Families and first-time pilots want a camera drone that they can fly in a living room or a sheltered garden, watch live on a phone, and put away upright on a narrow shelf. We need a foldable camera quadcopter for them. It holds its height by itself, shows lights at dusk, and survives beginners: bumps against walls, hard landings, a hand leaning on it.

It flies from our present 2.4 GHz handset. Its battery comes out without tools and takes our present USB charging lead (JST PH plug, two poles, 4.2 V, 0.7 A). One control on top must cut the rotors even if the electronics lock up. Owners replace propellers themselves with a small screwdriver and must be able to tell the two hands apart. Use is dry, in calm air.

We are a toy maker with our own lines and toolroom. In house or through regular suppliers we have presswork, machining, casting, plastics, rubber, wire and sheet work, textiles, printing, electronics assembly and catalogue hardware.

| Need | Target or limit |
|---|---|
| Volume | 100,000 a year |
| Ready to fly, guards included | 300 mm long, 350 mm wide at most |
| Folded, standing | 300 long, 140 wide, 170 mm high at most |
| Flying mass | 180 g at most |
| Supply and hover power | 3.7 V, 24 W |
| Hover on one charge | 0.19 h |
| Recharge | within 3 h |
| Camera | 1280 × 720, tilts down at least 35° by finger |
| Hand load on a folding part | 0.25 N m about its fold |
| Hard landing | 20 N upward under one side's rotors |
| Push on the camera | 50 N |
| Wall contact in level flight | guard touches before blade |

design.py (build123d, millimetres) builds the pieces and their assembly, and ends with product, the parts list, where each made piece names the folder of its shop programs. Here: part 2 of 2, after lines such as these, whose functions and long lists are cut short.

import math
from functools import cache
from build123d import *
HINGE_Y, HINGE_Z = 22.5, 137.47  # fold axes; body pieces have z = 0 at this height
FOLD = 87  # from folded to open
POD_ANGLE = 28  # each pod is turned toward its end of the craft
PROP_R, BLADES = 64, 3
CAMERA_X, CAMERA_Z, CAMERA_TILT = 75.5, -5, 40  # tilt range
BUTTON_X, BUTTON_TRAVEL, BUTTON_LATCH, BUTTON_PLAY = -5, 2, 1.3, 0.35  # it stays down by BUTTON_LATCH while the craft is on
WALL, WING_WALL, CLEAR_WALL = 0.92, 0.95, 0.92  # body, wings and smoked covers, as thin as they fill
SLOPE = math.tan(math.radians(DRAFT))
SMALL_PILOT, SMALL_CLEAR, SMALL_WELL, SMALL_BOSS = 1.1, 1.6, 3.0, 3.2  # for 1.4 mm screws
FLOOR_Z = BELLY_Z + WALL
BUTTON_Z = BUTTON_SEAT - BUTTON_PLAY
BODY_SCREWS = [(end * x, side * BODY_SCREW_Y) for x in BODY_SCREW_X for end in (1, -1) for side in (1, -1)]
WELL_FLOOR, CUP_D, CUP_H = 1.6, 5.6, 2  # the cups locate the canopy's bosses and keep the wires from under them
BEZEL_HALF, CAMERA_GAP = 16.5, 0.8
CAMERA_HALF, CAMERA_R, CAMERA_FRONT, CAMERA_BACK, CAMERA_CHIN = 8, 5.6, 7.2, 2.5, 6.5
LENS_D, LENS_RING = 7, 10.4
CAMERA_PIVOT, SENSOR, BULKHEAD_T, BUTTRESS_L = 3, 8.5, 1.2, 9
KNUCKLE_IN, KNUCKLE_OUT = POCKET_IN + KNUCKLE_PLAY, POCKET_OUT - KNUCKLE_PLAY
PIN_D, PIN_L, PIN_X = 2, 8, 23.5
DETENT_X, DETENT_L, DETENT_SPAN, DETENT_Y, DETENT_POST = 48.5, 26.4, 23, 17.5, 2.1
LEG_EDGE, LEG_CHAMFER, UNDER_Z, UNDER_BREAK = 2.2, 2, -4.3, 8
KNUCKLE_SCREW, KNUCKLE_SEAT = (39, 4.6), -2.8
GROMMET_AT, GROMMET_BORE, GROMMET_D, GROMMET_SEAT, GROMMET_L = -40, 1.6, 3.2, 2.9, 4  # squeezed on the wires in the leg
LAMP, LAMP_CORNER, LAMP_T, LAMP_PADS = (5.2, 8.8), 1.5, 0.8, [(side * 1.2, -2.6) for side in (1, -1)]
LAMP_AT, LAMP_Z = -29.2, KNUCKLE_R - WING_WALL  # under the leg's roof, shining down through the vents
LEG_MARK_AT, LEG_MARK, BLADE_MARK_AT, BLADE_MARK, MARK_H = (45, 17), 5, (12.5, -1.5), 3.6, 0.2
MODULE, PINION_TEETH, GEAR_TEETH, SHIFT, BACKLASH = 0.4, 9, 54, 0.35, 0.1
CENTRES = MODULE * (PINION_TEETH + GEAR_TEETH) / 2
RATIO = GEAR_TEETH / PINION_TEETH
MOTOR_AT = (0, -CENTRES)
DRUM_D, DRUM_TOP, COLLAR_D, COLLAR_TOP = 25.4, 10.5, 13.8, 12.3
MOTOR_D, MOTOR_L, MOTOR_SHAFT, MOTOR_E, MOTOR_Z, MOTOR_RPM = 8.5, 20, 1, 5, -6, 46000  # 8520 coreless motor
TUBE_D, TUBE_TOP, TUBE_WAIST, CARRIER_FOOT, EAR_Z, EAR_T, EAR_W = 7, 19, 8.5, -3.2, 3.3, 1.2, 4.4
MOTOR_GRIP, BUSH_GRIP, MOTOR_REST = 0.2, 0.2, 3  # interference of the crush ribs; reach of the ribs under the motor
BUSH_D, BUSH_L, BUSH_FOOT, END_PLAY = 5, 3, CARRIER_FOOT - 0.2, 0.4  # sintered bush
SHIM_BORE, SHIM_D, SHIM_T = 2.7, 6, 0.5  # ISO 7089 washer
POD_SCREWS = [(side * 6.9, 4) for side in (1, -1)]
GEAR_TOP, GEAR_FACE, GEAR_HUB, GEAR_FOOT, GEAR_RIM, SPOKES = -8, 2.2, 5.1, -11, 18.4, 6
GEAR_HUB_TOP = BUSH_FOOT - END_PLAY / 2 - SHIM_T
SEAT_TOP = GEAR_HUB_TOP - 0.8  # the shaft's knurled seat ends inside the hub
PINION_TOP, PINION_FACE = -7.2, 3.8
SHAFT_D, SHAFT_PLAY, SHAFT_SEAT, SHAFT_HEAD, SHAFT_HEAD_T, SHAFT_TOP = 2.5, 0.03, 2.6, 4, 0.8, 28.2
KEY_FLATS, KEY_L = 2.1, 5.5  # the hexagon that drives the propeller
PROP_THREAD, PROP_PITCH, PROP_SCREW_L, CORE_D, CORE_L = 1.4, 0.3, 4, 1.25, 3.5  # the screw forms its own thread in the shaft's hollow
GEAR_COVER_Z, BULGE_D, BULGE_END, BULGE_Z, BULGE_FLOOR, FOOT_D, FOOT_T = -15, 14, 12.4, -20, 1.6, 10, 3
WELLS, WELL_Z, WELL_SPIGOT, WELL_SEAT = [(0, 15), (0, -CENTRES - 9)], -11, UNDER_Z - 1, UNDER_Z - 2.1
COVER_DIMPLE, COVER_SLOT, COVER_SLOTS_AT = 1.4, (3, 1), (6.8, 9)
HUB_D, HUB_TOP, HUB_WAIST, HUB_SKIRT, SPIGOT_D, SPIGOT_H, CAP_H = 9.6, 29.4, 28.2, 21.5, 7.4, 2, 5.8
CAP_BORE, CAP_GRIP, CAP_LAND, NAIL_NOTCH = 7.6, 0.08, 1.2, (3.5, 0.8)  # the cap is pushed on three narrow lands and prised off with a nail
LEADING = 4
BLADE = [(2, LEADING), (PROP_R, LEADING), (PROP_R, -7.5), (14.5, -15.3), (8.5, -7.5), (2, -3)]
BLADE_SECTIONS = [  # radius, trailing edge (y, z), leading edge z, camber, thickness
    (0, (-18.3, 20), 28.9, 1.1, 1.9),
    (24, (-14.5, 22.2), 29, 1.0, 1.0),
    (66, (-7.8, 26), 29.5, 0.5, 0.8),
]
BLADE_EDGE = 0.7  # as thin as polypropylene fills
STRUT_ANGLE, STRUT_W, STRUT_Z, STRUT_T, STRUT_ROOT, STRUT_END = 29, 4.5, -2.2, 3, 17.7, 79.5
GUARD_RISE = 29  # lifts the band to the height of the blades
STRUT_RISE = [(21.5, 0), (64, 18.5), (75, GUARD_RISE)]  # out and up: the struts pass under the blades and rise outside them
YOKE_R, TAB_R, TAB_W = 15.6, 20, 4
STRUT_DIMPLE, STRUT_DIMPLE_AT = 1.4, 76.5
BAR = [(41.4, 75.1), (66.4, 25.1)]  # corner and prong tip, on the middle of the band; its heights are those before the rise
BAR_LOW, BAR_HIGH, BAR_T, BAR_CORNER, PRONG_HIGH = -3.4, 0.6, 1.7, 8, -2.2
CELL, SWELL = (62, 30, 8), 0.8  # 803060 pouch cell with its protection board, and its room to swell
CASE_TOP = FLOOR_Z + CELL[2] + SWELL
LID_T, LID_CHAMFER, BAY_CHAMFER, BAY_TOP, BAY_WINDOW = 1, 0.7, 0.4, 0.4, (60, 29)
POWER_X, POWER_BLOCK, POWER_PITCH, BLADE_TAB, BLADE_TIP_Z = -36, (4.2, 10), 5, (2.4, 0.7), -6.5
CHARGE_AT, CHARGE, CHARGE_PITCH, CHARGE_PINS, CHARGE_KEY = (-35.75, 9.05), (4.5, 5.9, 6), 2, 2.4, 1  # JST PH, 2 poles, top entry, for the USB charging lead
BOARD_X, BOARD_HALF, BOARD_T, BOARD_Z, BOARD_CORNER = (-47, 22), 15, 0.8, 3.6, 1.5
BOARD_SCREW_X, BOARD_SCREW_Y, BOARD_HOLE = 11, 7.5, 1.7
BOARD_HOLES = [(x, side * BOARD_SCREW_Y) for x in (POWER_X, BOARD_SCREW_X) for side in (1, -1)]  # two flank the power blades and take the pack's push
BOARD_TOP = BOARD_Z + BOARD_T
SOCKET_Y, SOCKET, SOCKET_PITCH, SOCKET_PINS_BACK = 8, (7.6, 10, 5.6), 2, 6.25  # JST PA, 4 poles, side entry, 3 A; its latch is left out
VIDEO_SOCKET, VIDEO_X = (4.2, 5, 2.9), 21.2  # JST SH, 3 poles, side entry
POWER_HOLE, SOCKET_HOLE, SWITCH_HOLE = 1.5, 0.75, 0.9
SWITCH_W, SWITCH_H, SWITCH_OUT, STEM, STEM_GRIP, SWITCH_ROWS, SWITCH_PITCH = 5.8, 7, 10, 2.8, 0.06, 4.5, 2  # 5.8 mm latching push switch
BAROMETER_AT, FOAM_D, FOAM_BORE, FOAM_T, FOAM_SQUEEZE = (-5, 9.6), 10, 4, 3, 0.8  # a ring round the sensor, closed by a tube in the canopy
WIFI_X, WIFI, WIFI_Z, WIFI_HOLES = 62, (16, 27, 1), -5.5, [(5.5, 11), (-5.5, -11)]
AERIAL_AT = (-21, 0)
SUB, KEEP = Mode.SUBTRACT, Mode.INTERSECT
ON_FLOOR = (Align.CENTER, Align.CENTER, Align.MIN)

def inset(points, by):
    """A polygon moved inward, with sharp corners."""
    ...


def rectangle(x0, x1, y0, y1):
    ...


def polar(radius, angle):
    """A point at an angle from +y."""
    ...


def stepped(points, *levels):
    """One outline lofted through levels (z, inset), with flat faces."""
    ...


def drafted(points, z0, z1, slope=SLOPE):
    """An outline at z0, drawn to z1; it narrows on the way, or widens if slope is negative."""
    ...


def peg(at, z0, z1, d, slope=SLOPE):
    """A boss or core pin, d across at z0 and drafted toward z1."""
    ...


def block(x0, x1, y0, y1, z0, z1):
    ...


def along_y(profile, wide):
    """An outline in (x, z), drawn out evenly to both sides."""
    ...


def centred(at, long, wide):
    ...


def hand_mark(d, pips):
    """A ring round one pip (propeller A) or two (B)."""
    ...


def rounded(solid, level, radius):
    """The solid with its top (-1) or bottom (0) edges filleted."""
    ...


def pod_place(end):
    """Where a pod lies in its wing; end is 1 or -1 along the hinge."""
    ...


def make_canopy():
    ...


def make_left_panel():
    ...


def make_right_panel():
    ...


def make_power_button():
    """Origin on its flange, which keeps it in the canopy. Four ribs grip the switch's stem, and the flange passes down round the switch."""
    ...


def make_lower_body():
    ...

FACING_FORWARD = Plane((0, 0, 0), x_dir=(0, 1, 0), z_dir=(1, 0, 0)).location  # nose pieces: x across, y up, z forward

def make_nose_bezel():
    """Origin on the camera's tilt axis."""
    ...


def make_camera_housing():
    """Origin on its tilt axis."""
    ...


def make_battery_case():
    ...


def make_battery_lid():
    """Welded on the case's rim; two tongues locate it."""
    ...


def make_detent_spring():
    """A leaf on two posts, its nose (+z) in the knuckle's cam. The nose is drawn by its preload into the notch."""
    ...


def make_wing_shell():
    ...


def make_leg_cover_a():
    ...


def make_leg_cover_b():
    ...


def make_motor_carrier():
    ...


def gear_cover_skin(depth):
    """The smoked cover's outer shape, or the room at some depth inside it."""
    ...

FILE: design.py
def make_gear_cover():
    with BuildPart() as cover:
        add(gear_cover_skin(0))
        add([peg(at, UNDER_Z, WELL_Z, SMALL_WELL + 2.3) for at in WELLS])
        add(gear_cover_skin(CLEAR_WALL), mode=SUB)
        for side in (1, -1):  # two ribs under the motor's face keep it in its sleeve in a hard landing
            rib = rectangle(*sorted((side * MOTOR_REST, side * BULGE_D)), -CENTRES - CLEAR_WALL / 2, -CENTRES + CLEAR_WALL / 2)
            add(drafted(rib, MOTOR_Z - 0.3, BULGE_Z, -SLOPE) & gear_cover_skin(CLEAR_WALL / 2))
        add([peg(at, WELL_SEAT, WELL_Z - 1, SMALL_WELL, -SLOPE) for at in WELLS], mode=SUB)
        add([peg(at, WELL_SPIGOT, UNDER_Z + 1, SMALL_BOSS + 0.1, -SLOPE) for at in WELLS], mode=SUB)
        add([peg(at, UNDER_Z, WELL_Z, SMALL_CLEAR, 0) for at in WELLS], mode=SUB)
        add([peg(MOTOR_AT, BULGE_Z, BULGE_Z + 0.5, FOOT_D + 0.4), peg((0, 0), GEAR_COVER_Z, GEAR_COVER_Z + 0.2, COVER_DIMPLE, 1)], mode=SUB)
        with BuildSketch(Plane.XY.offset(GEAR_COVER_Z)):
            with Locations(*[(0, y) for y in COVER_SLOTS_AT]):
                SlotOverall(*COVER_SLOT)
        extrude(amount=CLEAR_WALL, mode=SUB)
    return cover.part


def involute_gear(teeth, shift, addendum):
    """The outline of a 20 degree spur gear, with one tooth on +x."""
    pitch_r, pressure = MODULE * teeth / 2, math.radians(20)
    base, root, tip = pitch_r * math.cos(pressure), pitch_r + MODULE * (shift - 1.35), pitch_r + MODULE * (shift + addendum)
    involute = lambda angle: math.tan(angle) - angle
    thickness = MODULE * (math.pi / 2 + 2 * shift * math.tan(pressure)) - BACKLASH / 2
    half = lambda r: thickness / 2 / pitch_r + involute(pressure) - involute(math.acos(min(base / r, 1)))
    at = lambda r, k, side: (r * math.cos(a := 2 * math.pi * k / teeth + side * half(r)), r * math.sin(a))
    start = max(base, root)
    with BuildSketch() as gear:
        with BuildLine():
            for k in range(teeth):
                for side in (-1, 1):
                    ThreePointArc(*[at(r, k, side) for r in (start, (start + tip) / 2, tip)])
                    if root < base:
                        Line(at(root, k, side), at(base, k, side))
                Line(at(tip, k, -1), at(tip, k, 1))
                Line(at(root, k, 1), at(root, k + 1, -1))
        make_face()
    return gear.sketch


def make_pinion():
    with BuildPart() as pinion:
        extrude(involute_gear(PINION_TEETH, SHIFT, 0.85), -PINION_FACE)
        Hole(MOTOR_SHAFT / 2 - 0.025)
    return pinion.part


def make_main_gear():
    with BuildPart() as gear:
        extrude(Plane.XY.offset(GEAR_TOP) * involute_gear(GEAR_TEETH, -SHIFT, 1), -GEAR_FACE)
        with BuildSketch(Plane.XY.offset(GEAR_TOP)) as windows:
            Circle(GEAR_RIM / 2)
            Circle(GEAR_HUB / 2 + 0.3, mode=SUB)
            with PolarLocations(GEAR_RIM / 4, SPOKES):
                Rectangle(GEAR_RIM / 2 + 1, 1.2, mode=SUB)
            fillet(windows.vertices(), 0.5)
        extrude(amount=-GEAR_FACE, mode=SUB)
        add([peg((0, 0), GEAR_TOP, z, GEAR_HUB) for z in (GEAR_HUB_TOP, GEAR_FOOT)])
        add([peg((0, 0), GEAR_HUB_TOP, GEAR_FOOT, SHAFT_SEAT - 0.08, 0), peg((0, 0), GEAR_FOOT, GEAR_FOOT + 0.3, SHAFT_SEAT + 0.5, 1)], mode=SUB)
    return gear.part


def shaft_profile(journal):
    """Half of the shaft's section, with its journal at some diameter and its key still round."""
    seat, head, key, core = SHAFT_SEAT / 2, SHAFT_HEAD / 2, KEY_FLATS / math.sqrt(3), CORE_D / 2
    bottom, shoulder = GEAR_FOOT - SHAFT_HEAD_T, SHAFT_TOP - KEY_L
    ground = [(seat, SEAT_TOP), (journal / 2, SEAT_TOP)] * (journal < SHAFT_SEAT)
    return [(0, bottom), (head - 0.25, bottom), (head, bottom + 0.25), (head, GEAR_FOOT), (seat, GEAR_FOOT), *ground, (journal / 2, shoulder), (key, shoulder),
            (key, SHAFT_TOP - 0.25), (key - 0.25, SHAFT_TOP), (core + 0.1, SHAFT_TOP), (core, SHAFT_TOP - 0.1), (core, SHAFT_TOP - CORE_L), (0, SHAFT_TOP - CORE_L)]


def make_rotor_shaft():
    with BuildPart() as shaft:
        with BuildSketch(Plane.XZ):
            Polygon(*shaft_profile(SHAFT_D - SHAFT_PLAY), align=None)
        revolve()
        with BuildSketch(Plane.XY.offset(SHAFT_TOP)):
            Circle(SHAFT_D)
            RegularPolygon(KEY_FLATS / 2, 6, major_radius=False, mode=SUB)
        extrude(amount=-KEY_L, mode=SUB)
    return shaft.part


# ================================================================ propeller and guard
def blade_section(radius, trailing, leading_z, camber, thickness, side):
    """One side (1, -1) of a blade's section, or its middle line (0)."""
    ends = [Vector(radius, LEADING + 0.5, leading_z), Vector(radius, *trailing)]
    lift = Vector(0, 0, side * BLADE_EDGE / 2)
    return Edge.make_three_point_arc(ends[0] + lift, (ends[0] + ends[1]) / 2 + Vector(0, 0, camber + side * thickness / 2), ends[1] + lift)


def blade_plan():
    with BuildSketch() as plan:
        Polygon(*BLADE[::-1], align=None)
        for corner, radius in zip(BLADE[1:5], (2, 2.5, 1.8, 14)):
            fillet(plan.vertices().sort_by_distance((*corner, 0))[0], radius)
    return plan.sketch


def anticlockwise_propeller(pips):
    with BuildPart() as blade:
        sections = []
        for row in BLADE_SECTIONS:
            upper, lower = blade_section(*row, 1), blade_section(*row, -1)
            sections.append(Face(Wire([upper, Edge.make_line(upper @ 1, lower @ 1), lower, Edge.make_line(lower @ 0, upper @ 0)])))
        loft(sections)
        extrude(blade_plan(), 40, mode=KEEP)
    with BuildPart() as mark:
        extrude(Pos(BLADE_MARK_AT) * hand_mark(BLADE_MARK, pips), 40)
        add(Pos(0, 0, MARK_H) * blade.part, mode=KEEP)
    boss_foot, key_foot = TUBE_TOP + END_PLAY / 2, SHAFT_TOP - KEY_L + 0.5
    with BuildPart() as propeller:
        add([peg((0, 0), HUB_WAIST, z, HUB_D, 2 * SLOPE) for z in (HUB_TOP, HUB_SKIRT)])
        with PolarLocations(0, BLADES):
            add(blade.part)
        add(mark.part)
        add(peg((0, 0), HUB_SKIRT, SHAFT_TOP, HUB_D - 2 * WALL, 2 * SLOPE), mode=SUB)
        add(peg((0, 0), SHAFT_TOP, boss_foot, SHAFT_D + 2.2, 2 * SLOPE))
        with BuildSketch(Plane.XY.offset(HUB_TOP)):
            Circle(SPIGOT_D / 2)
            with PolarLocations(SPIGOT_D / 2, 3, 60):
                Rectangle(1, CAP_LAND)
            Circle((CAP_BORE + CAP_GRIP) / 2, mode=KEEP)
            Circle(SPIGOT_D / 2 - 1.3, mode=SUB)
        extrude(amount=SPIGOT_H)
        tip = HUB_TOP + SPIGOT_H
        add(peg((0, 0), tip, tip - 0.5, HUB_D, 0) - peg((0, 0), tip, tip - 0.5, SPIGOT_D - 0.5, -1), mode=SUB)  # lead-in
        with BuildSketch(Plane.XY.offset(SHAFT_TOP)):
            RegularPolygon(KEY_FLATS / 2 + 0.01, 6, major_radius=False)
        extrude(amount=key_foot - SHAFT_TOP, mode=SUB)
        add([peg((0, 0), boss_foot, key_foot, SHAFT_D, 0), peg((0, 0), boss_foot, boss_foot + 0.3, SHAFT_D + 0.6, 1)], mode=SUB)
        add(peg((0, 0), SHAFT_TOP, HUB_TOP, PROP_THREAD + 0.2, 0), mode=SUB)
    return propeller.part


def make_propeller_a():
    """Turns anticlockwise, seen from above."""
    with BuildPart() as propeller:
        add(anticlockwise_propeller(1))
    return propeller.part


def make_propeller_b():
    """Turns clockwise."""
    with BuildPart() as propeller:
        add(anticlockwise_propeller(2).mirror(Plane.XZ))
    return propeller.part


def nail_notches():
    return drafted(centred((0, 0), NAIL_NOTCH[0], HUB_D + 2), 0, NAIL_NOTCH[1], 0.3)


def make_propeller_cap():
    r, bore = HUB_D / 2 - 0.05, CAP_BORE / 2
    with BuildPart() as cap:
        with BuildSketch(Plane.XZ):
            with BuildLine():
                Polyline((bore, SPIGOT_H), (bore, 0), (r, 0), (r - 0.03, CAP_H - r + 0.03))
                RadiusArc((r - 0.03, CAP_H - r + 0.03), (0, CAP_H), -(r - 0.03))
                Line((0, CAP_H), (0, CAP_H - 1.1))
                TangentArc((0, CAP_H - 1.1), (bore, SPIGOT_H), tangent=(1, 0))
            make_face()
        revolve()
        add(nail_notches(), mode=SUB)
    return cap.part


def guard_rise():
    """The levels of the fork: flat round the pod, with struts that rise to the band."""
    under = [(0, STRUT_Z), *((r, STRUT_Z + up) for r, up in STRUT_RISE), (90, STRUT_Z + GUARD_RISE)]
    strut = along_y(under + [(r, z + STRUT_T) for r, z in reversed(under)], STRUT_W + 2)
    plate = peg((0, 0), STRUT_Z, STRUT_Z + STRUT_T, 2 * TAB_R + 1, 0)
    return plate + strut.rotate(Axis.Z, 90 - STRUT_ANGLE) + strut.rotate(Axis.Z, 90 + STRUT_ANGLE)


def make_guard_fork():
    top = STRUT_Z + STRUT_T + GUARD_RISE
    with BuildPart() as fork:
        with BuildSketch(Plane.XY.offset(STRUT_Z - 1)):
            Circle(YOKE_R)
            Polygon((0, 0), polar(30, STRUT_ANGLE), polar(30, -STRUT_ANGLE), align=None, mode=KEEP)
            with PolarLocations(STRUT_END / 2, 2, 90 - STRUT_ANGLE, 4 * STRUT_ANGLE):
                RectangleRounded(STRUT_END + STRUT_W, STRUT_W, 1.5)
            with Locations((0, TAB_R / 2)):
                RectangleRounded(TAB_W, TAB_R, 1)
            Circle(DRUM_D / 2 + 0.15, mode=SUB)
        extrude(amount=GUARD_RISE + STRUT_T + 2)
        add(guard_rise(), mode=KEEP)
        with Locations(*[(*polar(r, a), top) for r in (STRUT_ROOT, STRUT_END) for a in (STRUT_ANGLE, -STRUT_ANGLE)]):
            Hole(SMALL_PILOT / 2)
        add([peg(polar(STRUT_DIMPLE_AT, a), top, top - 0.4, STRUT_DIMPLE, 0.5) for a in (STRUT_ANGLE, -STRUT_ANGLE)], mode=SUB)
    return fork.part


def guard_dish(out, z0=BAR_LOW, z1=BAR_HIGH):
    """The 45 degree dish on which the guard's band lies, moved outward by some amount."""
    (corner_x, corner_y), (tip_x, tip_y) = BAR
    far = (2 * tip_x - corner_x, 2 * tip_y - corner_y)
    line = [(corner_x, corner_y), far, (-far[0], far[1]), (-corner_x, corner_y)]
    rims = []
    for z in (z0, z1):
        grown = out + z - (BAR_LOW + BAR_HIGH) / 2
        face = Face(Wire.make_polygon([(x, y, z) for x, y in inset(line, -grown)]))
        rims.append(face.fillet_2d(BAR_CORNER + grown, face.vertices().group_by(Axis.Y)[-1]).outer_wire())
    return Solid.make_loft(rims, ruled=True)


def guard_profile(low=BAR_LOW):
    """Seen from the side, the prongs thin toward their tips."""
    side = [(0, low), (90, low), (90, BAR_HIGH), (BAR[0][1] - 6, BAR_HIGH), (BAR[1][1], PRONG_HIGH), (0, PRONG_HIGH)]
    return Solid.extrude(Face(Wire.make_polygon([(-90, y, z) for y, z in side])), (180, 0, 0))


def make_guard_bar():
    (_, corner_y), (tip_x, tip_y) = BAR
    with BuildPart() as bar:
        add(guard_dish(BAR_T / 2))
        add(guard_dish(-BAR_T / 2), mode=SUB)
        with BuildSketch(Plane.XY.offset(BAR_LOW)):  # pads under the struts, webbed into the corners
            with PolarLocations(STRUT_END + 2, 2, 90 - STRUT_ANGLE, 4 * STRUT_ANGLE):
                SlotCenterToCenter(4, STRUT_W)
                with Locations((2.5, 0)):
                    Rectangle(5, 11)
        pads = extrude(amount=STRUT_Z - BAR_LOW, mode=Mode.PRIVATE)
        add(pads & guard_dish(0))
        add(guard_profile(), mode=KEEP)
        with BuildSketch(Plane.XY.offset(BAR_LOW)):
            Polygon((tip_x + 9, tip_y + 4.8), (tip_x + 9, corner_y + 2.2), (-tip_x - 9, corner_y + 2.2), (-tip_x - 9, tip_y + 4.8),
                    (-tip_x + 9, tip_y - 4.8), (tip_x - 9, tip_y - 4.8), align=None)
            with Locations(polar(STRUT_END, STRUT_ANGLE), polar(STRUT_END, -STRUT_ANGLE)):
                Circle(SMALL_CLEAR / 2, mode=SUB)
        extrude(amount=BAR_HIGH - BAR_LOW, mode=KEEP)
    return bar.part


# ================================================================ boards and foam
POD_SOCKETS = [(end, side) for end in (1, -1) for side in (-1, 1)]  # front right, front left, rear right, rear left
POWER_PINS = [(POWER_X, side * POWER_PITCH / 2) for side in (1, -1)]
SWITCH_PINS = [(BUTTON_X + row * SWITCH_ROWS / 2, k * SWITCH_PITCH) for row in (1, -1) for k in (-1, 0, 1)]


def socket_pins(end, side):
    """Pins 1 to 4 of a pod's socket: motor plus and minus, lamp plus and minus."""
    return [(BOARD_X[end > 0] - end * SOCKET_PINS_BACK, side * SOCKET_Y + end * (k - 1.5) * SOCKET_PITCH) for k in range(4)]


def make_flight_board():
    with BuildPart() as board:
        with BuildSketch():
            with Locations((sum(BOARD_X) / 2, 0)):
                RectangleRounded(BOARD_X[1] - BOARD_X[0], 2 * BOARD_HALF, BOARD_CORNER)
            with Locations(*BOARD_HOLES):
                Circle(BOARD_HOLE / 2, mode=SUB)
            with Locations(*POWER_PINS):
                Circle(POWER_HOLE / 2, mode=SUB)
            with Locations(*[pin for corner in POD_SOCKETS for pin in socket_pins(*corner)]):
                Circle(SOCKET_HOLE / 2, mode=SUB)
            with Locations(*SWITCH_PINS):
                Circle(SWITCH_HOLE / 2, mode=SUB)
        extrude(amount=BOARD_T)
    return board.part


def make_lamp_board():
    with BuildPart() as board:
        with BuildSketch():
            RectangleRounded(*LAMP, LAMP_CORNER)
        extrude(amount=LAMP_T)
    return board.part


def make_barometer_foam():
    with BuildPart() as foam:
        with BuildSketch():
            Circle(FOAM_D / 2)
            Circle(FOAM_BORE / 2, mode=SUB)
        extrude(amount=FOAM_T)
    return foam.part


# ================================================================ bought parts
def screw(d, length, head, high, point):
    """A pan head screw with a cross recess."""
    with BuildPart() as part:
        with BuildSketch(Plane.XZ):
            with BuildLine():
                Polyline((0.34 * head, high), (0, high), (0, -length), (point[0] / 2, -length), (d / 2, point[1] - length), (d / 2, 0), (head / 2, 0), (head / 2, high / 2))
                TangentArc((head / 2, high / 2), (0.34 * head, high), tangent=(0, 1))
            make_face()
        revolve()
        with BuildSketch(Plane.XY.offset(high)):
            Rectangle(0.55 * head, 0.14 * head)
            Rectangle(0.14 * head, 0.55 * head)
        extrude(amount=-0.6 * high, mode=SUB)
    return part.part


def small_screw(length):
    return screw(1.4, length, 2.7, 1.16, (0.3, 1.12))


def ring(bore, outside, length):
    with BuildPart() as part:
        Cylinder(outside / 2, length, align=ON_FLOOR)
        Hole(bore / 2)
        if length > 1:
            chamfer(part.edges().filter_by(GeomType.CIRCLE), 0.15)
    return part.part


def make_hinge_pin():
    with BuildPart() as pin:
        Cylinder(PIN_D / 2, PIN_L, align=ON_FLOOR)
        chamfer(pin.edges().filter_by(GeomType.CIRCLE), 0.2)
    return pin.part


def make_motor_can():
    """The shaft points to +z from the front face at z = 0."""
    with BuildPart() as can:
        with Locations((0, 0, -MOTOR_L / 2)):
            Cylinder(MOTOR_D / 2, MOTOR_L)
        fillet(can.edges().group_by(Axis.Z)[-1], 0.4)
        with Locations((0, 0, 0.2)):
            Cylinder(1.5, 0.6)
        with Locations((0, 0, -MOTOR_L)):
            Cylinder(MOTOR_D / 2 - 0.5, 0.8, mode=SUB)
        add(peg((0, 0), 0.5, 2 - MOTOR_L, MOTOR_SHAFT + 0.06, 0), mode=SUB)
    return can.part


def make_motor_shaft():
    with BuildPart() as shaft:
        add(peg((0, 0), MOTOR_E, 3 - MOTOR_L, MOTOR_SHAFT, 0))
        chamfer(shaft.edges().group_by(Axis.Z)[-1], 0.1)
    return shaft.part


def make_foot():
    with BuildPart() as foot:
        add(rounded(peg((0, 0), 0, -FOOT_T, FOOT_D, 0), 0, 0.8))
    return foot.part


def make_friction_ring():
    with BuildPart() as o_ring:
        Torus(CAMERA_PIVOT / 2 + 0.5, 0.5)
    return o_ring.part


def make_grommet():
    """A length of tube on the y axis; the slit that lets the wires in is left out"""
    with BuildPart() as grommet:
        with BuildSketch(Plane.XZ):
            Circle(GROMMET_D / 2)
            Circle(GROMMET_BORE / 2, mode=SUB)
        extrude(amount=GROMMET_L / 2, both=True)
    return grommet.part


def make_cell():
    with BuildPart() as cell:
        Box(*CELL, align=ON_FLOOR)
        fillet(cell.edges().filter_by(Axis.X), 2.2)
    return cell.part


def make_pack_socket():
    high = CASE_TOP - FLOOR_Z
    with BuildPart() as socket:
        Box(POWER_BLOCK[0] - 0.2, POWER_BLOCK[1], high, align=ON_FLOOR)
        with GridLocations(1, POWER_PITCH, 1, 2):
            add(stepped(centred((0, 0), BLADE_TAB[0] + 0.2, BLADE_TAB[1]), (BLADE_TIP_Z - FLOOR_Z - 0.6, 0), (high - 0.5, 0), (high, -0.35)), mode=SUB)
    return socket.part


def make_charge_socket():
    long, wide, high = CHARGE
    with BuildPart() as socket:
        Box(*CHARGE, align=ON_FLOOR)
        add(block(0.5 - long / 2, long / 2 - 0.5, 0.6 - wide / 2, wide / 2 - 0.6, 1.2, high), mode=SUB)
        add(block(0, long, -CHARGE_KEY / 2, CHARGE_KEY / 2, 2.5, high), mode=SUB)  # keyway
        with Locations((0, 0, -CHARGE_PINS)):
            with GridLocations(1, CHARGE_PITCH, 1, 2):
                Box(0.5, 0.5, CHARGE_PINS + high - 1, align=ON_FLOOR)
    return socket.part


def make_power_blades():
    """Origin on the board's underside."""
    root, tip = BAY_TOP - BOARD_Z, BLADE_TIP_Z - BOARD_Z
    with BuildPart() as header:
        add(drafted(centred((0, 0), *POWER_BLOCK), 0, root, 0))
        with GridLocations(1, POWER_PITCH, 1, 2):
            Cylinder(POWER_HOLE / 2 - 0.1, BOARD_T + 0.8, align=ON_FLOOR)
            add(stepped(centred((0, 0), *BLADE_TAB), (root, 0), (tip + 0.8, 0), (tip, 0.25)))
    return header.part


def socket(size):
    """A side-entry board socket; its mouth lies at x = 0 and faces +x."""
    deep, wide, high = size
    with BuildPart() as part:
        add(block(-deep, 0, -wide / 2, wide / 2, 0, high))
        add(block(-0.6 * deep, 0, 0.5 - wide / 2, wide / 2 - 0.5, 0.5, high - 0.5), mode=SUB)
        add(block(-0.6 * deep, 0, -0.15 * wide, 0.15 * wide, 1, high), mode=SUB)  # keyway
    return part.part


def make_pod_socket():
    with BuildPart() as part:
        add(socket(SOCKET))
        with Locations((-SOCKET_PINS_BACK, 0, 0)):
            with GridLocations(1, SOCKET_PITCH, 1, 4):
                Cylinder(0.3, BOARD_T + 1, align=(Align.CENTER, Align.CENTER, Align.MAX))
    return part.part


def plug(size):
    deep, wide, high = size
    with BuildPart() as part:
        add(block(-0.6 * deep, 2, 0.48 - wide / 2, wide / 2 - 0.48, 0.5, high - 0.5))  # a friction fit across its width
        add(block(-0.5 * deep, 2, 0.1 - 0.15 * wide, 0.15 * wide - 0.1, 1, high))  # key
    return part.part


def make_switch_body():
    with BuildPart() as body:
        Box(SWITCH_W, SWITCH_W, SWITCH_H, align=ON_FLOOR)
        chamfer(body.edges().group_by(Axis.Z)[-1], 0.3)
        with Locations((0, 0, SWITCH_H - 1.5)):
            Box(STEM + 0.2, STEM + 0.2, 1.5, align=ON_FLOOR, mode=SUB)
        with Locations((0, 0, SWITCH_H - 1.75 - BUTTON_TRAVEL)):  # room for the stem's foot, which the lip above holds in
            Box(STEM + 1.2, STEM + 1.2, BUTTON_TRAVEL + 1.05, align=ON_FLOOR, mode=SUB)
        with Locations(*[(x - BUTTON_X, y, -3.5) for x, y in SWITCH_PINS]):
            Box(0.3, 0.6, 3.5, align=ON_FLOOR)
    return body.part


def make_switch_plunger():
    with BuildPart() as plunger:
        with Locations((0, 0, SWITCH_H - 1.75)):
            Box(STEM + 1, STEM + 1, 1, align=ON_FLOOR)
            Box(STEM, STEM, SWITCH_OUT - SWITCH_H + 1.75, align=ON_FLOOR)
        chamfer(plunger.edges().group_by(Axis.Z)[-1], 0.3)
    return plunger.part


def make_camera_module():
    """Origin on the face of the sensor block that meets the housing."""
    with BuildPart() as module:
        add(block(-SENSOR / 2, SENSOR / 2, -SENSOR / 2, SENSOR / 2, -5.5, 0))
        Cylinder(LENS_D / 2, 1.5, align=ON_FLOOR)
        with Locations((0, 0, -1.2)):
            Sphere(3.2, arc_size1=50, align=None)
    return module.part


def make_wifi_board():
    with BuildPart() as module:
        Box(*WIFI, align=ON_FLOOR)
        with Locations((-1.5, 0, WIFI[2])):
            Box(10, 15, 2, align=ON_FLOOR)  # shield can
        with Locations((6, 0, WIFI[2])):
            Box(3, 11, 1.2, align=ON_FLOOR)  # ribbon socket
        with Locations(*[(x, y, WIFI[2]) for x, y in WIFI_HOLES]):
            Hole(SMALL_CLEAR / 2)
    return module.part


# ================================================================ places
BODY = Pos(0, 0, HINGE_Z)
FLIP = Rot(180, 0, 0)
WINGS = [Rot(0, 0, turn) * BODY * Pos(0, HINGE_Y, 0) * Rot(-FOLD, 0, 0) for turn in (180, 0)]  # right, left
ROTORS = [  # name, wing, end of that wing, angle of its first blade as it stands
    ("front right", 0, -1, 107), ("front left", 1, 1, -47), ("rear right", 0, 1, 191), ("rear left", 1, -1, -3)]
PODS = [WINGS[wing] * pod_place(end) for _, wing, end, _ in ROTORS]
PROPS = [pod * Rot(0, 0, angle + end * POD_ANGLE) for pod, (_, _, end, angle) in zip(PODS, ROTORS)]
MOTORS = [pod * Pos(*MOTOR_AT, MOTOR_Z) * FLIP for pod in PODS]
CAMERA = BODY * Pos(CAMERA_X, 0, CAMERA_Z) * FACING_FORWARD
SOCKETS = [BODY * Pos(BOARD_X[end > 0], side * SOCKET_Y, BOARD_TOP) * Rot(0, 0, 90 - 90 * end) for end, side in POD_SOCKETS]
VIDEO = BODY * Pos(VIDEO_X, 0, BOARD_TOP)
SWITCH = BODY * Pos(BUTTON_X, 0, BOARD_TOP)
STRUTS = (STRUT_ANGLE, -STRUT_ANGLE)

if __name__ == "__main__":
    wing_shell, cover_a, cover_b, carrier, gear_cover = make_wing_shell(), make_leg_cover_a(), make_leg_cover_b(), make_motor_carrier(), make_gear_cover()
    pinion, gear, shaft, prop_a, prop_b, cap = make_pinion(), make_main_gear(), make_rotor_shaft(), make_propeller_a(), make_propeller_b(), make_propeller_cap()
    fork, bar, detent, lamp, foot, pin = make_guard_fork(), make_guard_bar(), make_detent_spring(), make_lamp_board(), make_foot(), make_hinge_pin()
    can, motor_shaft, bush, shim, o_ring = make_motor_can(), make_motor_shaft(), ring(SHAFT_D, BUSH_D, BUSH_L), ring(SHIM_BORE, SHIM_D, SHIM_T), make_friction_ring()
    screw_4, screw_5, screw_6 = small_screw(4), small_screw(5), small_screw(6)
    body_screw, prop_screw = screw(1.7, 6, 3.2, 1.41, (0.3, 1.36)), screw(PROP_THREAD, PROP_SCREW_L, 2.5, 0.8, (1.1, 0.6))
    pod_socket, pod_plug, grommet = make_pod_socket(), plug(SOCKET), make_grommet()

    assembly = Compound(children=[
        BODY * make_lower_body(),  # Lower body-1
        BODY * make_canopy(),  # Canopy-1
        BODY * make_left_panel(),  # Left panel-1
        BODY * make_right_panel(),  # Right panel-1
        BODY * Pos(BUTTON_X, 0, BUTTON_Z) * make_power_button(),  # Power button-1
        *[BODY * Pos(*at, -WELL_FLOOR) * FLIP * body_screw for at in BODY_SCREWS],  # Body screw
        CAMERA * make_nose_bezel(),  # Nose bezel-1
        CAMERA * make_camera_housing(),  # Camera housing-1
        CAMERA * Pos(0, 0, CAMERA_FRONT - 1.2) * make_camera_module(),  # Camera module-1
        *[CAMERA * Pos(side * (CAMERA_HALF + CAMERA_GAP / 2), 0, 0) * Rot(0, 90, 0) * o_ring for side in (1, -1)],  # Friction ring
        BODY * Pos(WIFI_X, 0, WIFI_Z) * make_wifi_board(),  # Wi-Fi board-1
        *[BODY * Pos(WIFI_X + x, y, WIFI_Z + WIFI[2]) * screw_4 for x, y in WIFI_HOLES],  # Wi-Fi screw
        BODY * Pos(0, 0, BOARD_Z) * make_flight_board(),  # Flight board-1
        *[BODY * Pos(*at, BOARD_TOP) * screw_4 for at in BOARD_HOLES],  # Board screw
        BODY * Pos(POWER_X, 0, BOARD_Z) * make_power_blades(),  # Power blades-1
        *[place * pod_socket for place in SOCKETS],  # Pod socket
        *[place * pod_plug for place in SOCKETS],  # Pod plug
        VIDEO * socket(VIDEO_SOCKET),  # Video socket-1
        VIDEO * plug(VIDEO_SOCKET),  # Video plug-1
        SWITCH * make_switch_body(),  # Switch body-1
        SWITCH * make_switch_plunger(),  # Switch plunger-1
        BODY * Pos(*BAROMETER_AT, BOARD_TOP) * make_barometer_foam(),  # Barometer foam-1
        BODY * make_battery_case(),  # Battery case-1
        BODY * make_battery_lid(),  # Battery lid-1
        BODY * Pos(0, 0, FLOOR_Z) * make_cell(),  # Cell-1
        BODY * Pos(POWER_X, 0, FLOOR_Z) * make_pack_socket(),  # Pack socket-1
        BODY * Pos(*CHARGE_AT, CASE_TOP - CHARGE[2]) * make_charge_socket(),  # Charge socket-1
        *[BODY * Pos(end * DETENT_X, side * DETENT_Y, 0) * Rot(-90 * side, 0, 0) * detent for end, side in POD_SOCKETS],  # Detent spring
        *[wing * wing_shell for wing in WINGS],  # Wing shell
        *[wing * cover_a for wing in WINGS],  # Leg cover A
        *[wing * cover_b for wing in WINGS],  # Leg cover B

        *[WINGS[wing] * Pos(end * PIN_X, 0, 0) * Rot(0, 90 * end, 0) * pin for _, wing, end, _ in ROTORS],  # Hinge pin
        *[WINGS[wing] * Pos(end * KNUCKLE_SCREW[0], KNUCKLE_SCREW[1], KNUCKLE_SEAT) * FLIP * screw_4 for _, wing, end, _ in ROTORS],  # Knuckle screw
        *[pod * Pos(0, GROMMET_AT, 0) * grommet for pod in PODS],  # Grommet
        *[pod * carrier for pod in PODS],  # Motor carrier
        *[pod * Pos(*at, EAR_Z - WING_WALL) * FLIP * screw_6 for pod in PODS for at in POD_SCREWS],  # Pod screw
        *[pod * Pos(0, 0, z) * bush for pod in PODS for z in (BUSH_FOOT, TUBE_TOP - BUSH_L)],  # Bush
        *[motor * can for motor in MOTORS],  # Motor can
        *[motor * motor_shaft for motor in MOTORS],  # Motor shaft
        *[pod * Pos(*MOTOR_AT, PINION_TOP) * Rot(0, 0, 90) * pinion for pod in PODS],  # Pinion
        *[pod * Rot(0, 0, 180 / GEAR_TEETH - 90) * gear for pod in PODS],  # Main gear
        *[prop * shaft for prop in PROPS],  # Rotor shaft
        *[pod * Pos(0, 0, GEAR_HUB_TOP) * shim for pod in PODS],  # Thrust washer
        *[pod * gear_cover for pod in PODS],  # Gear cover
        *[pod * Pos(*at, WELL_SEAT) * FLIP * screw_4 for pod in PODS for at in WELLS],  # Cover screw
        *[pod * Pos(0, LAMP_AT, LAMP_Z) * Rot(0, 180, 0) * lamp for pod in PODS],  # Lamp board
        *[pod * Pos(*MOTOR_AT, BULGE_Z + 0.5) * foot for pod in PODS],  # Foot
        *[PROPS[k] * prop_a for k in (0, 3)],  # Propeller A
        *[PROPS[k] * prop_b for k in (1, 2)],  # Propeller B
        *[prop * Pos(0, 0, HUB_TOP) * prop_screw for prop in PROPS],  # Propeller screw
        *[prop * Pos(0, 0, HUB_TOP) * cap for prop in PROPS],  # Propeller cap
        *[pod * fork for pod in PODS],  # Guard fork
        *[pod * Pos(0, 0, GUARD_RISE) * bar for pod in PODS],  # Guard bar
        *[pod * Pos(*polar(STRUT_ROOT, a), UNDER_Z) * FLIP * screw_5 for pod in PODS for a in STRUTS],  # Fork screw
        *[pod * Pos(*polar(STRUT_END, a), BAR_LOW + GUARD_RISE) * FLIP * screw_4 for pod in PODS for a in STRUTS],  # Bar screw
    ])

    def copies(name, count, first=1):
        return [f"{name}-{k}" for k in range(first, first + count)]

    def point(place, *at):
        return [round(v, 3) for v in (place * Pos(*at)).position]

    def heading(place, *way):
        return [round(v, 5) for v in ((place * Pos(*way)).position - place.position).normalized()]

    def put(names, place, way, travel):
        return {"put": [names] if isinstance(names, str) else names, "from": heading(place, *way), "travel": travel}

    def moulded(name, material, finish, **more):
        return {name: {"folder": name.lower().replace(" ", "_"), "material": material, "finish": finish, **more}}

    def bought(name, sold_as, material, finish, grams):
        return {name: {"bought": sold_as, "material": material, "finish": finish, "grams": grams}}

    UP, DOWN = (0, 0, 1), (0, 0, -1)
    SIDES = ("right", "left")
    MOTOR, SWITCH_UNIT = f"coreless motor 8.5 x 20, shaft 1, 3.7 V, {MOTOR_RPM} rpm", "PCB latching push switch 5.8 x 5.8, self-locking"
    PROP_NAMES = ["Propeller A-1", "Propeller B-1", "Propeller B-2", "Propeller A-2"]
    COVER_NAMES = [f"Leg cover {'A' if end > 0 else 'B'}-{wing + 1}" for _, wing, end, _ in ROTORS]

    pieces = {
        **moulded("Lower body", "ABS", "black plastic"), **moulded("Canopy", "ABS", "#d21f2a paint"),
        **moulded("Left panel", "ABS", "#a3a3ab plastic"), **moulded("Right panel", "ABS", "#a3a3ab plastic"),
        **moulded("Power button", "ABS", "#d21f2a plastic"), **moulded("Nose bezel", "ABS", "black plastic"),
        **moulded("Camera housing", "ABS", "black plastic"), **moulded("Battery case", "ABS", "black plastic"), **moulded("Battery lid", "ABS", "black plastic"),
        **moulded("Detent spring", "acetal (POM)", "black plastic", flexible=True), **moulded("Wing shell", "ABS", "black plastic"),
        **moulded("Leg cover A", "ABS", "black plastic"), **moulded("Leg cover B", "ABS", "black plastic"),
        **moulded("Motor carrier", "PA6", "black plastic"), **moulded("Gear cover", "ABS", "#625c44 translucent plastic"),
        **moulded("Pinion", "PA6", "white plastic"), **moulded("Main gear", "acetal (POM)", "white plastic"),
        **moulded("Propeller A", "PP", "black plastic"), **moulded("Propeller B", "PP", "black plastic"), **moulded("Propeller cap", "ABS", "chrome"),
        **moulded("Guard fork", "PP", "black plastic"), **moulded("Guard bar", "PA6", "black plastic"),
        "Rotor shaft": {"folder": "rotor_shaft", "material": "cold-heading steel C10C", "finish": "nickel"},
        "Flight board": {"folder": "flight_board", "material": "FR4", "finish": "green"},
        "Lamp board": {"folder": "lamp_board", "material": "FR4", "finish": "white"},
        "Barometer foam": {"folder": "barometer_foam", "material": "foam", "finish": "black foam"},
        **{name: {"bought": f"TAPPING {size}", "finish": "blackened steel"} for name, size in (
            ("Body screw", "1.7x6"), ("Wi-Fi screw", "1.4x4"), ("Board screw", "1.4x4"), ("Knuckle screw", "1.4x4"), ("Pod screw", "1.4x6"),
            ("Cover screw", "1.4x4"), ("Fork screw", "1.4x5"), ("Bar screw", "1.4x4"))},
        "Propeller screw": {"bought": "thread-forming screw for steel M1.4 x 4, trilobular, pan head", "material": "steel, case hardened", "finish": "blackened steel", "grams": 0.07,
                            "threads": [{"male": True, "d": PROP_THREAD, "pitch": -PROP_PITCH, "from": [0, 0, 0], "to": [0, 0, -PROP_SCREW_L]}]},
        "Hinge pin": {"bought": "ISO2338 2x8"}, "Foot": {"bought": "FOOT 10x3"}, "Friction ring": {"bought": "ORING 3x1"}, "Thrust washer": {"bought": "ISO7089 M2.5"},
        **bought("Motor can", MOTOR, "steel, nickel plated", "nickel", 5.47), **bought("Motor shaft", MOTOR, "stainless steel", "steel", 0.18),
        **bought("Bush", "sintered bronze bush 2.5 x 5 x 3", "sintered bronze SINT-A50, oil-soaked", "bronze", 0.27),
        **bought("Grommet", "silicone tube 1.6 x 3.2, cut to 4 mm and slit", "silicone rubber", "black rubber", 0.03),
        **bought("Cell", "lithium polymer pouch cell 803060, 3.7 V, 1500 mAh, 15C, 8 x 30 x 62, with a protection board that trips at 20 A", "foil pouch, lithium polymer", "silver foil", 28),
        **bought("Pack socket", "blade battery receptacle, 2 poles, 5 mm pitch, 15 A", "PA6, brass", "black plastic", 0.6),
        **bought("Charge socket", "JST PH socket B2B-PH-K, 2 poles, 2 A", "PA6, brass", "white plastic", 0.12),
        **bought("Power blades", "blade battery header, 2 poles, 5 mm pitch, 15 A", "PA6, brass", "black plastic", 0.5),
        **bought("Pod socket", "JST PA socket S04B-PASK-2, 2 mm pitch, 4 poles, side entry, 3 A", "PA6, brass", "white plastic", 0.3),
        **bought("Pod plug", "JST PA plug PAP-04V-S, 4 poles, 3 A", "PA6, brass", "white plastic", 0.15),
        **bought("Video socket", "JST SH socket SM03B-SRSS, 3 poles, 1 A", "PA6, brass", "ivory plastic", 0.06),
        **bought("Video plug", "JST SH plug SHR-03V, 1 A", "PA6, brass", "white plastic", 0.03),
        **bought("Switch body", SWITCH_UNIT, "pa66", "black plastic", 0.4), **bought("Switch plunger", SWITCH_UNIT, "pom", "grey plastic", 0.05),
        **bought("Camera module", "camera module 1280 x 720, 120 degree lens, with ribbon", "plastic, glass", "#70747a glass", 0.7),
        **bought("Wi-Fi board", "Wi-Fi video module 2.4 GHz, 3.7 V 0.9 W", "FR4, tinplate", "green", 2),
    }

    bodies = {"body": [], "camera": ["Camera housing-1", "Camera module-1", *copies("Friction ring", 2)],
              "button": ["Power button-1", "Switch plunger-1"],  # the switch's own spring lifts both, and its own latch holds them down
              **{f"{side} wing": [f"Wing shell-{k + 1}"] for k, side in enumerate(SIDES)}}
    joins = [["Left panel-1", "Canopy-1", "glue"], ["Right panel-1", "Canopy-1", "glue"], ["Camera module-1", "Camera housing-1", "glue"],
             ["Cell-1", "Battery case-1", "glue"], ["Barometer foam-1", "Flight board-1", "glue"],  # both by adhesive tape
             ["Battery lid-1", "Battery case-1", "weld"], ["Power button-1", "Switch plunger-1", "press"], ["Battery case-1", "Lower body-1", "snap"],
             ["Video plug-1", "Video socket-1", "press"],
             *[[part, "Flight board-1", "solder"] for part in (*copies("Pod socket", 4), "Video socket-1", "Power blades-1", "Switch body-1")]]
    joints = [{"name": "camera tilt", "type": "hinge", "on": "body", "moves": "camera", "at": point(CAMERA, 0, 0, 0), "axis": [0, 1, 0], "range": [0, CAMERA_TILT],
               "holds_by": ["Friction ring-1", "Nose bezel-1"]},  # one of two rings
              {"name": "power button", "type": "slide", "on": "body", "moves": "button", "at": point(SWITCH, 0, 0, SWITCH_OUT), "axis": [0, 0, -1], "range": [0, BUTTON_TRAVEL]}]
    stops = [{"joint": "camera tilt", "at": 0, "between": ["Camera housing-1", "Nose bezel-1"]},
             {"joint": "camera tilt", "at": CAMERA_TILT, "between": ["Camera housing-1", "Lower body-1"]},
             {"joint": "power button", "at": BUTTON_TRAVEL, "between": ["Switch plunger-1", "Switch body-1"]}]
    for k, (side, wing) in enumerate(zip(SIDES, WINGS), 1):
        joints.append({"name": f"{side} fold", "type": "hinge", "on": "body", "moves": f"{side} wing", "at": point(wing, 0, 0, 0), "axis": heading(wing, 1, 0, 0),
                       "range": [0, FOLD], "holds_by": [f"Detent spring-{k}", COVER_NAMES[k - 1]], "lifted": True})  # one of two detents, each on a cam that shell and cover share
        stops += [{"joint": f"{side} fold", "at": 0, "between": [f"Leg cover A-{k}", "Lower body-1"]},
                  {"joint": f"{side} fold", "at": FOLD, "between": [f"Wing shell-{k}", "Canopy-1"]}]  # the heels meet the lower body at the same angle

    # Supply rails: the cell (3.7 V, 1500 mAh, 15C, protection at 20 A) feeds the flight board through the power blades (15 A): 6.7 A in hover, 11.6 A at the current limit.
    #   Power button: a two-pole latching switch, SW1, with no firmware between. One pole works the main switch Q6, the other feeds U5; let out, it cuts motors and controller alike.
    #   VSW 3.7 V, behind Q6: four motors (1.6 A each in hover, 2.6 A at full speed), four lamps (10 mA each, 16 on a full cell) and the Wi-Fi board (0.25 A).
    #   +3V0 from U5, 40 mA: controller, radio, gyroscope, barometer.
    #   Motors: low-side MOSFETs Q1 to Q4 (20 A) with flyback diodes, sockets J2 to J5 (3 A) pins 1 and 2, wires through trunnion and leg. The rotors have no brakes or encoders.
    #   Each motor has a shunt that the controller reads. Unchecked, a motor would take 3.8 A on a throttle step and 7 A stalled: the controller holds it to 2.8 A,
    #   and stops all four when one stays at that limit for 0.3 s.
    #   Lamps: MOSFET Q5, the same sockets' pins 3 and 4. Wi-Fi board: J6, with the phone's commands on its third wire; camera: ribbon from the Wi-Fi board.
    #   Charging: out of the craft, through the pack's keyed charge socket and its protection board, from a bought one-cell USB charging lead (4.2 V, 0.7 A, 150 minutes).
    def cable(d, finish, *legs):
        """legs: (body, place, points); the direction at each point follows from its neighbours."""
        run = [(body, Vector(point(place, *at))) for body, place, points in legs for at in points]
        ways = [((b - a).normalized()) for (_, a), (_, b) in zip(run, run[1:])]
        ways = [ways[0], *((a + b).normalized() for a, b in zip(ways, ways[1:])), ways[-1]]
        return {"d": d, "finish": finish, "through": [[body, list(at), [round(v, 4) for v in way]] for (body, at), way in zip(run, ways)]}

    couples, drives, bends, cables, pod_groups, wing_steps = [], [], [], [], [], ([], [])
    for k, ((name, wing, end, _), pod) in enumerate(zip(ROTORS, PODS)):
        one = lambda piece: f"{piece}-{k + 1}"
        two = lambda piece: copies(piece, 2, 2 * k + 1)
        wing_body, shell, cover, prop = f"{SIDES[wing]} wing", f"Wing shell-{wing + 1}", COVER_NAMES[k], PROP_NAMES[k]
        bodies[wing_body] += [cover, *map(one, ("Hinge pin", "Knuckle screw", "Grommet", "Motor carrier", "Motor can", "Gear cover", "Lamp board", "Foot", "Guard fork", "Guard bar")),
                              *two("Pod screw"), *two("Bush"), *two("Cover screw"), *two("Fork screw"), *two("Bar screw")]
        bodies[f"{name} rotor"] = [prop, *map(one, ("Rotor shaft", "Main gear", "Thrust washer", "Propeller screw", "Propeller cap"))]  # the washer floats
        bodies[f"{name} motor"] = [one("Motor shaft"), one("Pinion")]
        joins += [[one("Motor can"), one("Motor carrier"), "press"], [one("Pinion"), one("Motor shaft"), "press"], [one("Main gear"), one("Rotor shaft"), "press"],
                  [one("Propeller cap"), prop, "press"], [one("Lamp board"), shell, "glue"], [one("Foot"), one("Gear cover"), "glue"],
                  [one("Pod plug"), one("Pod socket"), "press"], [one("Grommet"), cover, "clamp"], *[[b, one("Motor carrier"), "press"] for b in two("Bush")]]
        joints += [{"name": f"{name} rotor", "type": "hinge", "on": wing_body, "moves": f"{name} rotor", "at": point(pod, 0, 0, TUBE_TOP / 2), "axis": heading(pod, *UP)},
                   {"name": f"{name} motor", "type": "hinge", "on": wing_body, "moves": f"{name} motor", "at": point(pod, *MOTOR_AT, 0), "axis": heading(pod, *UP)}]
        couples.append({"follows": f"{name} motor", "drive": f"{name} rotor", "ratio": -RATIO, "between": [one("Pinion"), one("Main gear")]})
        drives.append({"joint": f"{name} rotor", "by": [one("Motor can"), one("Motor shaft")], "rated": 0.0085, "peak": 0.0105,
                       "speed": 6 * MOTOR_RPM / RATIO})  # the drive running free; the propeller holds it to 33,000 and lifts 0.7 N
        bends += [[one("Detent spring"), cover], [one("Detent spring"), shell]]

        fore, side = POD_SOCKETS[k]
        leads = ("red", "blue") if "B" in prop else ("white", "black")
        for pole, (lane, motor_wire) in enumerate(((-1, True), (1, True), (-1, False), (1, False))):
            if motor_wire:
                across, rear = lane * 0.42, MOTOR_Z + MOTOR_L
                in_pod = [(lane * 1.7, -CENTRES, rear - 0.4), (lane * 0.9, -CENTRES - 2.3, rear + 2.3), (across, -CENTRES - 4.9, rear - 0.6), (across, -CENTRES - 4.9, 5.5), (across, -CENTRES - 5.2, 2.6), (across, -CENTRES - 7.4, 0.8)]
                in_pod += [(lane * 2.4, LAMP_AT + way * 2.5, -0.3) for way in (1, -1)]  # past the lamp
            else:
                in_pod = [(lane * LAMP_PADS[0][0], LAMP_AT + LAMP_PADS[0][1], LAMP_Z - LAMP_T), (lane * 0.5, LAMP_AT - LAMP[1] / 2 - 0.5, 0.3 + lane * 0.53)]  # the board lies face down: red to its plus land
            across, high = (lane * 0.4, 0) if motor_wire else (0, lane * 0.53)  # from here on the four lie in one bundle
            in_pod += [(across, GROMMET_AT + y, high) for y in (GROMMET_L / 2 + 1.5, 0, -GROMMET_L / 2, -GROMMET_L / 2 - 2)]
            in_knuckle = [(end * 45 + across, 7, high), (end * 50.5, 0.6 - end * across, high), (end * KNUCKLE_OUT, -end * across, high)]
            spread, above = (pole - 1.5) * 0.9, 0.85 * pole
            mouth, pin_y, level = BOARD_X[fore > 0] + fore * 2, socket_pins(fore, side)[pole][1], BOARD_TOP + SOCKET[2] / 2
            in_body = [(fore * 58.4, side * (HINGE_Y - 0.8), 0.4 + high), (fore * (58.8 + across), side * 18, 3.3 + high), (fore * (57 + spread / 2), side * (11.5 - spread / 2), 5 + above / 2),
                       (mouth + fore * 2.5, pin_y, level), (mouth, pin_y, level)]
            colour = leads[pole] if motor_wire else ("red", "green")[pole - 2]
            cables.append(cable(0.8 if motor_wire else 0.5, f"{colour} pvc", (wing_body, pod, in_pod), (wing_body, WINGS[wing], in_knuckle), ("body", BODY, in_body)))

        pod_groups += [
            {"group": f"{name} motor unit", "steps": [{"put": [one("Motor can"), one("Motor shaft")]}, put(one("Pinion"), pod, DOWN, 8)]},
            {"group": f"{name} drive", "steps": [{"put": [one("Motor carrier")]}, put(two("Bush")[0], pod, DOWN, 6), put(two("Bush")[1], pod, UP, 6), put(f"@{name} motor unit", pod, DOWN, 22)]},
            {"group": f"{name} shaft", "steps": [{"put": [one("Rotor shaft")]}, put(one("Main gear"), pod, UP, 42), put(one("Thrust washer"), pod, UP, 35)]},
            {"group": f"{name} gear cover", "steps": [{"put": [one("Gear cover")]}, put(one("Foot"), pod, DOWN, 4)]},
            {"group": f"{name} guard", "steps": [{"put": [one("Guard fork")]}, put(one("Guard bar"), pod, DOWN, 8), put(two("Bar screw"), pod, DOWN, 8)]}]
        wing_steps[wing].extend([  # drive and lamp board come wired to their plug, and the wires are laid in the open leg with the grommet
            put(f"@{name} drive", pod, DOWN, 24), put([one("Lamp board"), one("Hinge pin"), one("Grommet")], pod, DOWN, 6),
            put(cover, pod, DOWN, 18), put([one("Knuckle screw"), *two("Pod screw")], pod, DOWN, 16),
            put(f"@{name} shaft", pod, DOWN, 38), put(f"@{name} gear cover", pod, DOWN, 12), put(two("Cover screw"), pod, DOWN, 12),
            put(f"@{name} guard", pod, UP, 16), put(two("Fork screw"), pod, DOWN, 8)])

    for lane, colour in ((-1, "black"), (1, "red")):  # inside the battery pack
        y = lane * POWER_PITCH / 2
        cables.append(cable(1.6, f"{colour} silicone", ("body", BODY, [(-CELL[0] / 2, y, -6), (POWER_X + POWER_BLOCK[0] / 2 - 0.1, y, -6)])))
        y, z = CHARGE_AT[1] + lane * CHARGE_PITCH / 2, FLOOR_Z + 1.4
        cables.append(cable(1, f"{colour} pvc", ("body", BODY, [(-CELL[0] / 2, y, z), (CHARGE_AT[0] + 0.25, y, z)])))
    for lane, colour in ((-1, "red"), (0, "black"), (1, "yellow")):  # to the Wi-Fi board
        cables.append(cable(0.6, f"{colour} pvc", ("body", BODY, [(VIDEO_X + 2, lane, BOARD_TOP + 1.4), (36, lane, BOARD_TOP + 1), (49, lane, 0), (WIFI_X - 7.3, lane, WIFI_Z + WIFI[2])])))
    loop = [(WIFI_X + x, 0, WIFI_Z + z) for x, z in ((7.5, 1.6), (8.6, 3), (6.6, 7), (8.2, 9), (9.8, 7), (10, 3.2))]  # slack for the tilt; a flat ribbon
    cables.append(cable(0.3, "amber ribbon", ("body", BODY, loop), ("camera", CAMERA, [(0, 1, CAMERA_FRONT - 6.7)])))
    cables.append(cable(0.8, "white pvc", ("body", BODY, [(*AERIAL_AT, BOARD_TOP), (AERIAL_AT[0] - 4, 0, 9), (AERIAL_AT[0] - 29, 0, 11)])))  # quarter-wave aerials
    cables.append(cable(0.8, "grey pvc", ("body", BODY, [(WIFI_X - 4, 11, WIFI_Z + WIFI[2]), (WIFI_X + 2, 11, 3), (WIFI_X + 10, 4, 8), (WIFI_X + 10, -10, 8)])))

    order = [
        *pod_groups,
        *[{"group": f"{side} wing", "steps": [{"put": [f"Wing shell-{k + 1}"]}, *wing_steps[k]]} for k, side in enumerate(SIDES)],
        {"group": "camera", "steps": [{"put": ["Camera housing-1"]}, put("Camera module-1", CAMERA, DOWN, 14), put("Friction ring-1", CAMERA, (1, 0, 0), 4), put("Friction ring-2", CAMERA, (-1, 0, 0), 4)]},
        {"group": "nose", "steps": [{"put": ["Nose bezel-1"]}, put("@camera", CAMERA, DOWN, 14)]},
        {"group": "flight board", "steps": [{"put": ["Flight board-1"]}, put("Power blades-1", BODY, DOWN, 5), put([*copies("Pod socket", 4), "Video socket-1"], BODY, UP, 6),
                                            put(["Switch body-1", "Switch plunger-1"], BODY, UP, 6), put("Barometer foam-1", BODY, UP, 6)]},
        {"group": "canopy", "steps": [{"put": ["Canopy-1"]}, put(["Left panel-1", "Right panel-1"], BODY, UP, 12)]},
        {"group": "battery", "steps": [{"put": ["Battery case-1"]}, put(["Cell-1", "Pack socket-1", "Charge socket-1"], BODY, UP, 12), put("Battery lid-1", BODY, UP, 6)]},
        {"put": ["Lower body-1"]}, put("@nose", BODY, UP, 16), put("Wi-Fi board-1", BODY, UP, 12), put(copies("Wi-Fi screw", 2), BODY, UP, 12),
        put("@flight board", BODY, UP, 12), put(copies("Board screw", 4), BODY, UP, 8), put(copies("Detent spring", 4), BODY, UP, 10),
        *[{**put(f"@{side} wing", BODY, UP, 30), "turn": {"at": point(wing, 0, 0, 0), "axis": heading(wing, 1, 0, 0), "angle": FOLD}} for side, wing in zip(SIDES, WINGS)],
        put(["Pod plug-1", "Pod plug-2", "Video plug-1"], BODY, (1, 0, 0), 7), {"put": ["Pod plug-3", "Pod plug-4"], "path": [[-5, 0, 0], [0, 0, 8]]},
        put("Power button-1", BODY, UP, 8), put("@canopy", BODY, UP, 22), put(copies("Body screw", len(BODY_SCREWS)), BODY, DOWN, 18),
        *[step for k, pod in enumerate(PODS) for step in (put(PROP_NAMES[k], pod, UP, 14), put(f"Propeller screw-{k + 1}", pod, UP, 9), put(f"Propeller cap-{k + 1}", pod, UP, 5))],
        put("@battery", BODY, DOWN, 12),
    ]

    def spin(turns):
        return {f"{name} rotor": 360 * turns * (1 if "A" in prop else -1) for (name, *_), prop in zip(ROTORS, PROP_NAMES)}

    product = {
        "name": "Folding camera quadcopter",
        "yearly": 100000,
        "pieces": pieces, "bodies": bodies, "joins": joins, "joints": joints, "stops": stops, "couples": couples, "bends": bends,
        "drives": drives, "cables": cables, "order": order, "balances": True,
        "show": [{"move": {"right fold": FOLD, "left fold": FOLD, "camera tilt": CAMERA_TILT}, "seconds": 1.5}, {"move": {"power button": BUTTON_TRAVEL}, "seconds": 0.2},
                 {"move": {"power button": BUTTON_LATCH}, "light": True, "seconds": 0.2}, {"move": spin(6), "seconds": 3, "steady": True},
                 {"move": {"power button": BUTTON_TRAVEL}, "seconds": 0.2}, {"move": {"power button": 0}, "light": False, "seconds": 0.2},
                 {"move": {"right fold": 0, "left fold": 0, "camera tilt": 0}, "seconds": 1.5}],
        "spec": {"grams": 152, "volts": 3.7, "watts": 24, "run_hours": 0.19,
                 "loads": [{"joint": f"{side} fold", "newton_metres": 0.25} for side in SIDES]},  # a hand on a wing; the detents let go at about 0.16 (3 N at the pods), and full thrust gives 0.07
    }
